Our laboratory customers keep 4 ml cryovials in freezers and liquid-nitrogen vessels, and they ask us for a reusable box.
We need an 81-place cryovial storage box that fits the racks they already own.

1. Hold 81 capped vials upright, 9 x 9. Bodies are 12.4 mm in diameter, with flat or round ends. Caps measure up to 13.5 mm, and length over the cap is 70 to 77 mm. A full set weighs 0.6 kg. No vial may lean more than 2 degrees.
2. Leave at least 8 mm of every vial free to grip with gloved fingers or forceps.
3. Slide in and out of rack bays 135 to 140 mm wide and 84 to 87 mm high, with some frost about.
4. Work from -196 °C to room temperature. Survive 20 autoclave cycles of 20 minutes at 121 °C, empty and open. Stand mild detergent and a wipe with 70% ethanol.
5. When lifted out of nitrogen, the shut box must empty itself and let gas in, also in a stack.
6. Users must find a numbered place with the box shut, and a number must never end up over the wrong place.
7. Open by hand with 20 N or less, warm or cold. Stay shut when the box is tipped on its side.
8. Stack five high when full, without sliding off one another.
9. Weigh no more than 200 g empty.
10. Come clean inside without tools.
11. We expect to sell 100,000 a year. It is a middle-priced product: cost matters, but a lost sample costs the customer more than the box.
12. The maker is an injection moulder of laboratory ware. Its moulds can have slides that pull outward, but no lifters and no hot runners.

# The design

**What the rack and the vial leave over**

The smallest bay is 135 x 84 mm. I take 133 mm square, which leaves 1 mm a side, and 83 mm high, which leaves 1 mm for frost, as at each side. From the shelf up, the height is spent on 2 mm of feet, a 1.5 mm floor, 78 mm of clear room and a 1.5 mm lid top. A box of 82 mm would leave 2 mm for frost, but nothing over a 77 mm vial. A box frozen into its rack is the worse fault, yet the brief asks for both, so the lid is 25 mm high and each gets 1 mm.

Caps of 13.5 mm need a pitch above that, and I choose 14.2 mm. Measured from the middle, the throat of the outermost opening then ends at 63.15 mm. A 1.4 mm hook, its play and a 1.6 mm wall bring the base to 66.4 mm. A pitch of 14.3 mm would push it to 63.55 mm, over the hook.

The loads are small: 6 N of vials on the floor, and four full boxes of 8 N, so 32 N, on the lowest lid. The cold and the moulding decide more than strength does.

**One material for all three pieces**

The box must be tough at -196 °C, keep its shape at 121 °C and be clear on top. Polypropylene stands the autoclave, but it turns brittle a little below freezing and is cloudy. Polycarbonate does all three. I use it throughout, white for the base, blue for the grid and clear for the lid, so that everything shrinks alike and the fits survive the cold.

**Holding 81 vials without 81 wells**

A single block with deep wells is the obvious layout. With 0.5 degree of draft over 55 mm, each well opens by almost 1 mm, and the 1.5 mm web between wells shrinks to about 0.5 mm at the top. That will not fill reliably. A second grid near the floor would guide the feet, but it adds a fourth piece and a fourth mould.

Instead, a 5 mm deck guides the body and short pegs on the base's floor locate the foot. Without pegs, a 12.4 mm vial in a 12.7 mm opening could swing its foot about 4 mm at the floor and 3.5 mm at 7 mm above it, and neighbours stand only 1.8 mm apart. Each peg is two crossed ribs, 7 mm high, with a 45 degree point. The points catch a foot up to 3.6 mm off centre and lead it between the rib ends, which leave 13.1 mm clear.

The openings are octagons. Their corners leave about 0.7 mm beside the vial for liquid and gas. Their flats also allow even walls: the square where four octagons meet is 7.4 mm across, and a core from below leaves 1.5 mm all round. Left solid, it would sink.

The deck's top stands 60 mm above the floor, so a 70 mm vial offers 10 mm to grip.

**Letting nitrogen out**

The base has nine drains: eight of 4 mm and one of 5 mm near the middle. The floor is flat and the pegs stand apart, so liquid can reach them. Four 5.5 mm vents and eight slots in the lid let gas in. The feet hold the drains 2 mm off a shelf.

**Stacking on the same slots**

Four feet under the left and right edges run from front to back. Each stands on a longer heel, 0.8 mm high. In a stack the feet drop 1.2 mm into the slots of the lid below and the heels rest on its top, so vents and drains stay open. The slots are on all four sides, so a box stacks any way round.

A heel carries 8 N, or 4 N at each end, about 2.5 mm inboard of the lid's wall. If only the 2.8 mm strip under that end works, the stress is 4 x 2.5 / (2.8 x 1.5² / 6), about 10 MPa, which polycarbonate carries easily.

**A lid that clicks and fits one way**

A friction fit would need an interference about as large as the moulding scatter of 0.1 to 0.2 mm, so some lids would fall off and others would jam. I use four detents on the grid, two in front and two behind, which catch the lid's wall by 0.5 mm. With 0.1 mm lost on each piece, 0.3 mm still holds while the lid sits centrally. The long wall bows to let them pass and then lies unloaded.

I estimate 3 N to bow the wall at each detent. With 30 degree ramps and friction of 0.3, a straight pull takes 4 x 3 x tan(30° + 16.7°), about 13 N. The grid's shoulder has 0.2 mm of play at the left and right but only 0.1 mm in front and behind, because a shift there takes the lid off its detents.

The place numbers are printed on the lid. The two back corners of the grid's shoulder are bevelled, and the lid is filled to match. Turned any other way, a filled corner overlaps a square one by about 1.2 mm and the lid stands high.

**A grid that comes out for washing**

Screws would need a tool and welding would close the box for good. Four hooks at the left and right click into eyes in the base's walls, and two thumbnails press them back out, one side at a time. Blind pockets would need lifters, so the eyes go right through and outside slides form them. The barbs reach 0.8 mm in and stop 0.2 mm under the ledge, so nothing stays bent in the autoclave. Four short tabs locate the grid in front and behind.

**Moulding and assembly**

At 100,000 a year each piece earns its own injection mould.

- **Base:** parted at the rim and fed under the floor, with two slides for the eyes. The cold sprue is drilled out, and its hole is the middle drain.
- **Grid:** parted under the flange and gated at the back edge, with two slides for the barbs and two for the detents.
- **Lid:** parted at the rim and gated at the back edge, with two slides for the detent windows, then screen printed.

The inside corners of the grid's hollow and of the lid's windows are rounded against cracks in the cold. A hook pulls hardest at its outer root, where a sharp corner could start a crack, so that root has a 0.4 mm bevel. Beside it a plain rim would leave only 0.2 mm, so the base's rim is bevelled inside to clear it. There are no bought parts.

To assemble, press the grid into the base until it clicks, try gauge vials in the corners and the middle, then press on the lid with its key to the back.

**Check against the brief**

1. Vials: 81 places, met. Lean, met: a flat foot can shift 0.5 mm one way and the body 0.2 mm the other over 59 mm, or 0.7 degrees; a round end reaches about 1.5. Length, met: a 77 mm vial has 1 mm to spare.
2. Grip: met in height, 10 mm on the shortest vial. In a full box the widest caps stand 0.7 mm apart, or 6.6 mm on the diagonal, so the grip with gloved fingers is to be tested.
3. Rack: met in size, 133 mm wide and 83 mm high; sliding over frost is to be tested.
4. Temperature, autoclave and washing: to be tested. Acetone and alkali attack polycarbonate, so the instructions forbid them.
5. Draining: the paths are open, also in a stack; the time is to be tested.
6. Numbering: the lid seats in one position of four, so that is met. The printed numbers are not in the model; their wear, and reading them through frost, are to be tested.
7. Opening: missed on a straight pull. That takes about 13 N warm, to be tested, but at -196 °C the force may double to 26 N; lifting one edge should take less than half. Dry polycarbonate can also rub on itself with a friction of 0.6 instead of 0.3, and the pull is then 4 x 3 x tan(30° + 31°), about 22 N even warm. The detents must therefore bow the wall with 1.2 N each instead of 3 N: 4 x 1.2 x tan(61°) is about 8.7 N warm, or 17 N cold. That wall has to be worked out, and whether the lid stays on while the box tips over has to be tested. On its side the weight of the lid and the vials acts across the catch, not along it, but staying shut isn't shown: with 0.1 mm lost on each piece the play in front and behind grows to 0.3 mm, as much as the catch, so a shifted lid can slip off two detents. They must reach further, or the pieces be held closer.
8. Stacking: met, with feet 1.2 mm deep in the slots.
9. Mass: met, 180 g.
10. Cleaning: not shown. The grid comes out by hand, but pressing a barb back 0.8 mm, 7 mm below the flange, strains the hook's root by 1.5 x 1.4 x 0.8 / 7², about 3.4%. Polycarbonate snaps that are opened often are usually kept to about 2.4%, so the hooks must be made longer or thinner; the thumb force is to be tested.
11. Price: not costed; the moulds, their slides and the pieces must be priced before release.
12. Tooling: met, with outward slides and cold sprues only.

Two other weak spots remain. Lifted by one edge, the lid lets go at about 5 N, less than a full box weighs, so the box must be carried by its base, and the print on the lid must say so, which isn't in the model yet. Pulled square, the lid can raise a full box, even with the softer detents, and drop it at the first tilt, cold vials and all. That stays open: the catch must be changed to hold a full box when tilted, or the customer asked whether a printed warning is enough. The half junctions at the grid's edge are thicker than the rest, and its shoulder may show slight sink.

The model that follows still has the stiff detents and the overstrained hooks. Both must be changed before it is released.

design.py (build123d, millimetres) builds the pieces and their assembly, and ends with product, the parts list, where each made piece names the folder of its shop programs. Its other words: bodies: what moves as one, the first standing still; joins: how the copies of a body hold; joints: a tree, each at 0 in the pose drawn; holds_by: the pair that keeps a setting, or hand, or load; loose: taken away before the rest moves; stops: copies that meet at the end of a range; order: each copy with the way it comes from, and how far; show: about six seconds of the product at work; carries: the load of its use; yearly: how many are made in a year; spec: the ratings, loads, sizes and flows of such a product; tolerances: datums, sizes and fits that matter, by piece.

FILE: design.py
"""81-place polycarbonate box for 4 ml cryovials: white base, blue grid, clear keyed lid."""
from math import radians, sqrt, tan

from build123d import *


# The box
SIDE, CORNER = 133, 4  # cryobox footprint, for a rack bay of 135 to 140
PLACES, PITCH = 9, 14.2
DRAFT = 0.5
PLAY = 0.2  # a side, in the moulded slip fits
CATCH_X = 33.3  # hooks and detents, from the middle of a side
STACK_X, STACK_Y = 46, 61.8  # lid slots, and the feet that enter them

# Base
BASE_SIDE, BASE_EDGE = 132.8, 2.5
BASE_H = 51
BASE_WALL, FLOOR = 1.6, 1.5
FOOT_L, FOOT_W, FOOT_H, FOOT_DRAFT = 14.5, 1.8, 2, 5  # two at the left and two at the right
HEEL_L, HEEL_H = 22, 0.8  # bridges the slot of the lid below, and keeps drains and vents open in a stack
PEG_SPAN, PEG_T, PEG_H, PEG_TIP = 7, 1.1, 7, 0.5  # four leave 13.1 clear round a vial's foot
DRAIN_D, DRAIN_X, DRAIN_Y = 4, 1.5 * PITCH, 4 * PITCH  # between the places
MID_DRAIN_D, MID_DRAIN_X = 5, PITCH / 2  # between two places, drilled where the sprue stood
EYE_W, EYE_H, LEDGE_DROP = 11, 4, 6  # a barb latches in it, and is pressed back through it to free the grid

# Grid
FLANGE_H = 5
DECK_H, DECK_CORNER, DECK_T = 5.5, 2, 5
DECK_PLAY = 0.1  # in front and behind: the lid can shift off its detents by no more than this
KEY = 3.5  # bevel of the two back corners
HOLE = 12.7  # cryovial hole, across flats at its narrowest, for bodies of 12.4 and caps to 13.5
LEAD_W, LEAD_H = 0.5, 0.6  # lead-in of the openings; those of the lid and the base's rim are as wide
DETENT_W, DETENT_LAND, DETENT_Z = 6, 0.4, 3.8  # its middle, above the flange
DETENT_CATCH, RAMP = 0.5, 30  # each bows the lid's wall with 3 N, at a strain under 0.3%
ROOM_SIDE, REBATE_SIDE, REBATE_H = 126.5, 128.8, 3.3  # hollow under the deck
UNDER_R, JUNCTION_R = 0.75, 1  # inside corners of the hollow and of the cored junctions, against cracks in the cold
SHOULDER_R = 0.4  # root of the deck, under the lid's lead-in
HOOK_W, HOOK_T, HOOK_L, TAB_L = 10, 1.4, 9.5, 5
HOOK_ROOT = 0.4  # bevel at the outer root of a hook, where it pulls hardest, against cracks in the cold
BARB_W, BARB_CATCH, BARB_LAND = 9, 0.8, 0.8
BARB_GAP = 0.2  # under the ledge, so that every barb clicks in and then lies unloaded

# Lid
LID_H, LID_DRAFT, LID_EDGE = 25, 1.5, 1.2
LID_TOP, LID_WALL, SKIRT_WALL = 1.5, 1.6, 1.3
SKIRT_KEY, LID_KEY = 3.8, 3.2  # the back corners are filled to suit the deck's bevels
PAD_L, PAD_CORNER, PAD_EDGE = 109, 1.5, 0.25  # guide pads inside the skirt
WINDOW_W, WINDOW_H, WINDOW_CORNER = 9, 2.6, 0.7  # round-cornered against cold cracks; right through, for outside slides
VENT_D, VENT_X, VENT_Y = 5.5, 32, 57.6
SLOT_L, SLOT_W, MOUTH = 15.5, 2.4, 0.4  # MOUTH: the chamfer of slots and vents

# Sizes that follow
GRID_Z = FOOT_H + BASE_H
LID_Z = GRID_Z + FLANGE_H
BASE_INSIDE = BASE_SIDE / 2 - BASE_WALL
LEDGE_Y = BASE_INSIDE - LEDGE_DROP * tan(radians(DRAFT))
EYE_Z = BASE_H - LEDGE_DROP - EYE_H / 2
DECK_UNDER = FLANGE_H + DECK_H - DECK_T
WEB = PITCH - HOLE
DIAMOND = PITCH * sqrt(2) - HOLE - 2 * WEB  # the cored square where four octagons meet
EDGE_Y = PLACES * PITCH / 2  # the outer junctions, which the deck's wall cuts in half
HOOK_Y = (ROOM_SIDE + HOOK_T) / 2
SKIRT_H = DECK_H + 2 * PLAY
PAD_FACE = SIDE / 2 - LID_WALL
DECK_X, DECK_Y = PAD_FACE - PLAY, PAD_FACE - DECK_PLAY  # the deck's sides, from its middle
CEILING = LID_H - LID_TOP
FRONT_AND_BACK, LEFT_AND_RIGHT = (0, 180), (90, 270)
SIDES = FRONT_AND_BACK + LEFT_AND_RIGHT


def pairs(x, y, z=0, sides=SIDES):
    """Two places on each side of the box, x either way from its middle, with +y pointing outward."""
    return [Rot(Z=angle) * Pos(way * x, y, z) for angle in sides for way in (-1, 1)]


def keyed(x, y, corner, bevel):
    """A rectangle that reaches x and y from its middle, with its two back corners bevelled and all corners rounded."""
    with BuildSketch() as outline:
        Rectangle(2 * x, 2 * y)
        chamfer(outline.vertices().group_by(Axis.Y)[-1], bevel)
        fillet(outline.vertices(), corner)
    return outline.sketch


def ridge(points, width):
    """A profile of (y, z) points, drawn out evenly to both sides along x."""
    with BuildPart() as part:
        with BuildSketch(Plane.YZ):
            Polygon(*points, align=None)
        extrude(amount=width / 2, both=True)
    return part.part


def window(width, height, depth):
    """A round-cornered opening for a catch, from y = 0 outward."""
    with BuildPart() as part:
        with BuildSketch(Plane.XZ):
            RectangleRounded(width, height, WINDOW_CORNER)
        extrude(amount=-depth)
    return part.part


def peg():
    """Two crossed ribs, standing on z = 0. Their point leads the feet of four vials down to their ends, which locate them."""
    with BuildPart() as part:
        for angle in (45, -45):
            with BuildSketch():
                Rectangle(PEG_SPAN, PEG_T, rotation=angle)
            extrude(amount=PEG_H, taper=DRAFT)
        with BuildSketch():
            Rectangle(PEG_TIP + 2 * PEG_H, PEG_TIP + 2 * PEG_H, rotation=45)
        extrude(amount=PEG_H, taper=45, mode=Mode.INTERSECT)
    return part.part


def make_base():
    """Origin: the middle of the floor's underside."""
    cross, eye = peg(), window(EYE_W, EYE_H, 2 * BASE_WALL)
    rim = Plane.XY.offset(BASE_H)
    with BuildPart() as room:
        with BuildSketch(rim):
            RectangleRounded(2 * BASE_INSIDE, 2 * BASE_INSIDE, CORNER - BASE_WALL)
        extrude(amount=FLOOR - BASE_H)
        draft(room.faces().sort_by(Axis.Z)[1:-1], rim, -DRAFT)
        fillet(room.edges().group_by(Axis.Z)[0], BASE_WALL / 2)
        with Locations((0, 0, FLOOR)), GridLocations(PITCH, PITCH, PLACES + 1, PLACES + 1):
            add(cross, mode=Mode.SUBTRACT)

    with BuildPart() as base:
        with BuildSketch(rim):
            RectangleRounded(BASE_SIDE, BASE_SIDE, CORNER)
        extrude(amount=-BASE_H, taper=DRAFT)
        fillet(base.edges().group_by(Axis.Z)[0], BASE_EDGE)

        # Stacking feet, each on its heel
        for length, height in ((HEEL_L, HEEL_H), (FOOT_L, FOOT_H)):
            with BuildSketch():
                with Locations(pairs(STACK_X, STACK_Y, sides=LEFT_AND_RIGHT)):
                    SlotOverall(length, FOOT_W)
            extrude(amount=-height, taper=FOOT_DRAFT)

        # Drains, and eyes for the grid's hooks
        with Locations(pairs(DRAIN_X, DRAIN_Y, FLOOR)):
            Hole(DRAIN_D / 2, FLOOR)
        with Locations((MID_DRAIN_X, 0, FLOOR)):
            Hole(MID_DRAIN_D / 2, FLOOR)
        with Locations(pairs(CATCH_X, LEDGE_Y - PLAY, EYE_Z, LEFT_AND_RIGHT)):
            add(eye, mode=Mode.SUBTRACT)

        # The room, with a peg at each corner of each place
        add(room.part, mode=Mode.SUBTRACT)

        # Lead-in inside the rim, which also clears the roots of the hooks
        with BuildSketch(rim):
            RectangleRounded(2 * (BASE_INSIDE + LEAD_W), 2 * (BASE_INSIDE + LEAD_W), CORNER - BASE_WALL + LEAD_W)
        extrude(amount=-2 * LEAD_W, taper=RAMP, mode=Mode.SUBTRACT)
    return base.part


def opening():
    """One octagonal opening with its lead-in; z = 0 is the deck's underside."""
    throat = DECK_T - LEAD_H
    slant = throat * tan(radians(DRAFT))
    with BuildPart() as part:
        for z, flare in ((-UNDER_R, 0), (0, 0), (throat, slant), (DECK_T, slant + LEAD_W)):
            with BuildSketch(Plane.XY.offset(z)):
                RegularPolygon(HOLE / 2 + flare, 8, major_radius=False, rotation=22.5)
        loft(ruled=True)
    return part.part


def pocket(reach, radius):
    """The round-cornered coring of a junction, ending at y = reach; z = 0 is the deck's underside."""
    with BuildPart() as part:
        with BuildSketch(Plane.XY.offset(-UNDER_R)):
            Rectangle(DIAMOND, DIAMOND, rotation=45)
            split(bisect_by=Plane.XZ.offset(-reach))
        extrude(amount=UNDER_R + DECK_T - WEB, taper=2 * DRAFT)
        fillet(part.edges() - part.edges().group_by(Axis.Z)[0], radius)
    return part.part


def make_grid():
    """Origin: the middle of the flange's underside."""
    octagon, whole, half = opening(), pocket(DIAMOND, JUNCTION_R), pocket(-WEB / 2, UNDER_R)
    top, tip = -LEDGE_DROP - BARB_GAP, LEDGE_Y + BARB_CATCH
    barb = ridge([(HOOK_Y, top), (HOOK_Y, -HOOK_L), (tip, top - BARB_LAND), (tip, top)], BARB_W)
    back, inner = HOOK_Y + HOOK_T / 2, HOOK_Y + HOOK_T / 2 - HOOK_ROOT
    haunch = ridge([(back + 2 * HOOK_ROOT, HOOK_ROOT), (inner, HOOK_ROOT), (inner, -2 * HOOK_ROOT)], BARB_W)
    root, crest, land = DECK_Y - DECK_PLAY, PAD_FACE + DETENT_CATCH, DETENT_LAND / 2
    foot = land + (crest - root) / tan(radians(RAMP))
    detent = ridge([(root, -foot), (crest, -land), (crest, land), (root, foot)], DETENT_W)
    deck = keyed(DECK_X, DECK_Y, DECK_CORNER, KEY)

    with BuildPart() as grid:
        # Flange, and the keyed deck that the lid goes over
        with BuildSketch():
            RectangleRounded(SIDE, SIDE, CORNER)
        extrude(amount=FLANGE_H, taper=DRAFT)
        with BuildSketch(Plane.XY.offset(FLANGE_H)):
            add(deck)
        extrude(amount=DECK_H, taper=DRAFT)
        fillet(grid.faces().filter_by(Plane.XY).sort_by(Axis.Z)[1].inner_wires()[0].edges(), SHOULDER_R)

        # Hollow underside
        with BuildSketch():
            RectangleRounded(REBATE_SIDE, REBATE_SIDE, CORNER / 2)
        extrude(amount=REBATE_H, taper=DRAFT, mode=Mode.SUBTRACT)
        fillet(grid.faces().filter_by(Plane.XY).sort_by(Axis.Z)[1].edges(), UNDER_R)
        with BuildSketch(Plane.XY.offset(REBATE_H)):
            RectangleRounded(ROOM_SIDE, ROOM_SIDE, CORNER)
        extrude(amount=DECK_UNDER - REBATE_H, mode=Mode.SUBTRACT)
        fillet(grid.faces().filter_by(Plane.XY).sort_by(Axis.Z)[-2].edges(), UNDER_R)

        # Tabs in front and behind locate it in the base, hooks at the left and right latch it
        for sides, length in ((FRONT_AND_BACK, TAB_L), (LEFT_AND_RIGHT, HOOK_L)):
            with BuildSketch(Plane.XY.offset(REBATE_H)):
                with Locations(pairs(CATCH_X, HOOK_Y, sides=sides)):
                    Rectangle(HOOK_W, HOOK_T)
            extrude(amount=-REBATE_H - length, taper=DRAFT)
        with Locations(pairs(CATCH_X, 0, sides=LEFT_AND_RIGHT)):
            add(barb)
            add(haunch)

        # Detents for the lid
        with Locations(pairs(CATCH_X, 0, FLANGE_H + DETENT_Z, FRONT_AND_BACK)):
            add(detent)

        # Openings; the junctions between them are cored from below
        with Locations((0, 0, DECK_UNDER)), GridLocations(PITCH, PITCH, PLACES, PLACES):
            add(octagon, mode=Mode.SUBTRACT)
        with Locations((0, 0, DECK_UNDER)), GridLocations(PITCH, PITCH, PLACES - 1, PLACES - 1):
            add(whole, mode=Mode.SUBTRACT)
        with PolarLocations(0, len(SIDES)), Locations((0, EDGE_Y, DECK_UNDER)), GridLocations(PITCH, 0, PLACES - 1, 1):
            add(half, mode=Mode.SUBTRACT)
    return grid.part


def make_lid():
    """Origin: the middle of the rim. The printed squares and numbers are left off."""
    skirt_y, room_y, lead_y = SIDE / 2 - SKIRT_WALL, PAD_FACE - SKIRT_H * tan(radians(LID_DRAFT)), PAD_FACE + LEAD_W
    skirt = keyed(skirt_y, skirt_y, CORNER - SKIRT_WALL, SKIRT_KEY)
    room = keyed(room_y, room_y, CORNER - LID_WALL, LID_KEY)
    lead = keyed(lead_y, lead_y, CORNER - SKIRT_WALL, SKIRT_KEY)
    slot = window(WINDOW_W, WINDOW_H, 2 * LID_WALL)
    with BuildPart() as pad:
        with BuildSketch(Plane.XZ) as outline:
            Rectangle(PAD_L, SKIRT_H + PAD_CORNER, align=(Align.CENTER, Align.MIN))
            fillet(outline.vertices().group_by(Axis.Y)[0], PAD_CORNER)
        extrude(amount=-SKIRT_WALL)
        chamfer(pad.faces().sort_by(Axis.Y)[0].edges(), PAD_EDGE)

    with BuildPart() as lid:
        with BuildSketch():
            RectangleRounded(SIDE, SIDE, CORNER)
        extrude(amount=LID_H, taper=LID_DRAFT)
        fillet(lid.edges().group_by(Axis.Z)[-1], LID_EDGE)

        # Skirt and room; the filled back corners let the lid seat one way only
        with BuildSketch():
            add(skirt)
        extrude(amount=SKIRT_H, taper=LID_DRAFT, mode=Mode.SUBTRACT)
        with BuildSketch(Plane.XY.offset(SKIRT_H)):
            add(room)
        extrude(amount=CEILING - SKIRT_H, taper=LID_DRAFT, mode=Mode.SUBTRACT)
        fillet(lid.faces().filter_by(Plane.XY).sort_by(Axis.Z)[-2].edges(), LID_EDGE / 2)

        # Guide pads on all four sides, detent windows in front and behind
        with PolarLocations(0, len(SIDES)), Locations(Pos(Y=PAD_FACE) * Rot(X=DRAFT)):
            add(pad.part)
        with Locations(pairs(CATCH_X, DECK_Y, DETENT_Z, FRONT_AND_BACK)):
            add(slot, mode=Mode.SUBTRACT)

        # Lead-in round the rim
        with BuildSketch():
            add(lead)
        extrude(amount=2 * LEAD_W, taper=RAMP, mode=Mode.SUBTRACT)

        # Vents and stacking slots
        with BuildSketch(Plane.XY.offset(LID_H)):
            with Locations(pairs(VENT_X, VENT_Y, sides=FRONT_AND_BACK)):
                Circle(VENT_D / 2)
            with Locations(pairs(STACK_X, STACK_Y)):
                SlotOverall(SLOT_L, SLOT_W)
        extrude(amount=-LID_TOP, mode=Mode.SUBTRACT)
        mouths = lid.faces().sort_by(Axis.Z)[-1].inner_wires()
        chamfer([edge for mouth in mouths for edge in mouth.edges()], MOUTH)
    return lid.part


if __name__ == "__main__":
    assembly = Compound(children=[
        Location((0, 0, FOOT_H)) * make_base(),  # Base-1
        Location((0, 0, GRID_Z)) * make_grid(),  # Grid-1
        Location((0, 0, LID_Z)) * make_lid(),  # Lid-1
    ])

LID_LIFT, VIAL_LIFT = 40, 61

product = {
    "name": "81-place cryovial storage box",
    "yearly": 100000,
    "pieces": {
        "Base": {"folder": "base", "material": "PC", "finish": "#eef0f8 plastic"},
        "Grid": {"folder": "grid", "material": "PC", "finish": "#0a38c0 plastic"},
        "Lid": {"folder": "lid", "material": "PC", "finish": "clear"},
    },
    "bodies": {"box": ["Base-1", "Grid-1"], "lid": ["Lid-1"]},
    "joins": [["Grid-1", "Base-1", "snap"], ["Lid-1", "Grid-1", "snap"]],
    # The skirt guides the lid for the first 5.5 only; above that it is free in the hand
    "joints": [{"name": "lid", "type": "slide", "on": "box", "moves": "lid", "at": [0, 0, LID_Z], "axis": [0, 0, 1],
                "range": [0, LID_LIFT], "loose": True, "holds_by": ["Lid-1", "Grid-1"]}],
    "stops": [{"joint": "lid", "at": 0, "between": ["Lid-1", "Grid-1"]}],
    "order": [
        {"put": ["Base-1"]},
        {"put": ["Grid-1"], "from": [0, 0, 1], "travel": 20},
        {"put": ["Lid-1"], "from": [0, 0, 1], "travel": LID_LIFT},
    ],
    "show": [{"move": {"lid": LID_LIFT}, "seconds": 2.5}, {"move": {"lid": LID_LIFT}, "seconds": 1}, {"move": {"lid": 0}, "seconds": 2.5}],
    "tolerances": {  # the walls that carry the catches; with 0.1 off on each piece the barbs catch by 0.6 and the detents by 0.3
        "Base": {"features": [{"at": [LEDGE_Y, 0, BASE_H - LEDGE_DROP], "place": 0.1}]},
        "Grid": {"features": [{"at": [0, DECK_Y, FLANGE_H + DETENT_Z], "place": 0.1}]},
        "Lid": {"features": [{"at": [0, PAD_FACE, PAD_CORNER], "place": 0.1}]},
    },
    "carries": [{"on": ["Lid-1"], "newtons": 32}, {"on": ["Base-1"], "newtons": 6}],  # four full boxes on top; 81 full vials
    "spec": {
        "size": [SIDE, SIDE, LID_Z + LID_H],
        "grams": 180,
        "mates": [["Grid-1", "cryovial hole"]],  # for capped 4 ml vials of 70 to 77
        "wetted": ["Base-1", "Grid-1", "Lid-1"],  # by frost, nitrogen and washing; the sample stays in its vial
        "meets": ["water", "ethanol", "autoclave"],  # ethanol as a 70% wipe only, autoclaved empty, lid off
        "range_c": [-196, 121],
        "celsius": [-196, 121],
        "acts": [
            # A full box, 8 N, in a bay 84 to 87 high: friction taken as 0.5 on frost, then 0.3
            {"act": "slide out of the rack", "mate": "freezer rack", "from": 0, "to": 135, "grip": "Base-1", "at": [BASE_SIDE / 2, 0, BASE_H / 2],
             "by": ["feet on the shelf", "frost"], "source": "worked", "curve": [[0, 0], [0.5, 4], [2, 2.4], [135, 2.4]]},
            # An empty box
            {"act": "lift", "mate": "bench", "from": 0, "to": 100, "grip": "Base-1", "at": [BASE_SIDE / 2, 0, BASE_H / 2],
             "source": "worked", "curve": [[0, 1.8], [100, 1.8]]},
            # Pulled square, at room temperature; lifted by one edge it lets go at 5 N, and fresh from nitrogen at up to twice these
            {"act": "pull lid off", "joint": "lid", "from": 0, "to": LID_LIFT, "grip": "Lid-1", "at": [SIDE / 2, 0, LID_Z + LID_H / 2],
             "hold": "Base-1", "by": [["Lid-1", "Grid-1"]], "source": "worked",
             "curve": [[0, 0.5], [0.2, 0.5], [1.1, 13], [1.2, 4], [3.1, 3.5], [3.2, -1.9], [4, 0.5], [LID_LIFT, 0.5]]},
            {"act": "tube from hole", "mate": "cryovial 4 ml", "from": 0, "to": VIAL_LIFT, "hold": "Base-1", "source": "worked",
             "curve": [[0, 0.07], [VIAL_LIFT, 0.07]]},
            {"act": "tube into hole", "mate": "cryovial 4 ml", "from": VIAL_LIFT, "to": 0, "hold": "Base-1", "source": "worked",
             "curve": [[VIAL_LIFT, -0.07], [0, -0.07]]},
            {"act": "press lid on", "joint": "lid", "from": LID_LIFT, "to": 0, "grip": "Lid-1", "at": [0, 0, LID_Z + LID_H],
             "hold": "Base-1", "by": [["Lid-1", "Grid-1"]], "source": "worked",
             "curve": [[LID_LIFT, -0.5], [4, -0.5], [3.1, 10], [3, 2.5], [1.1, 3], [1, -3.3], [0.2, -0.5], [0, 10]]},
        ],
    },
}
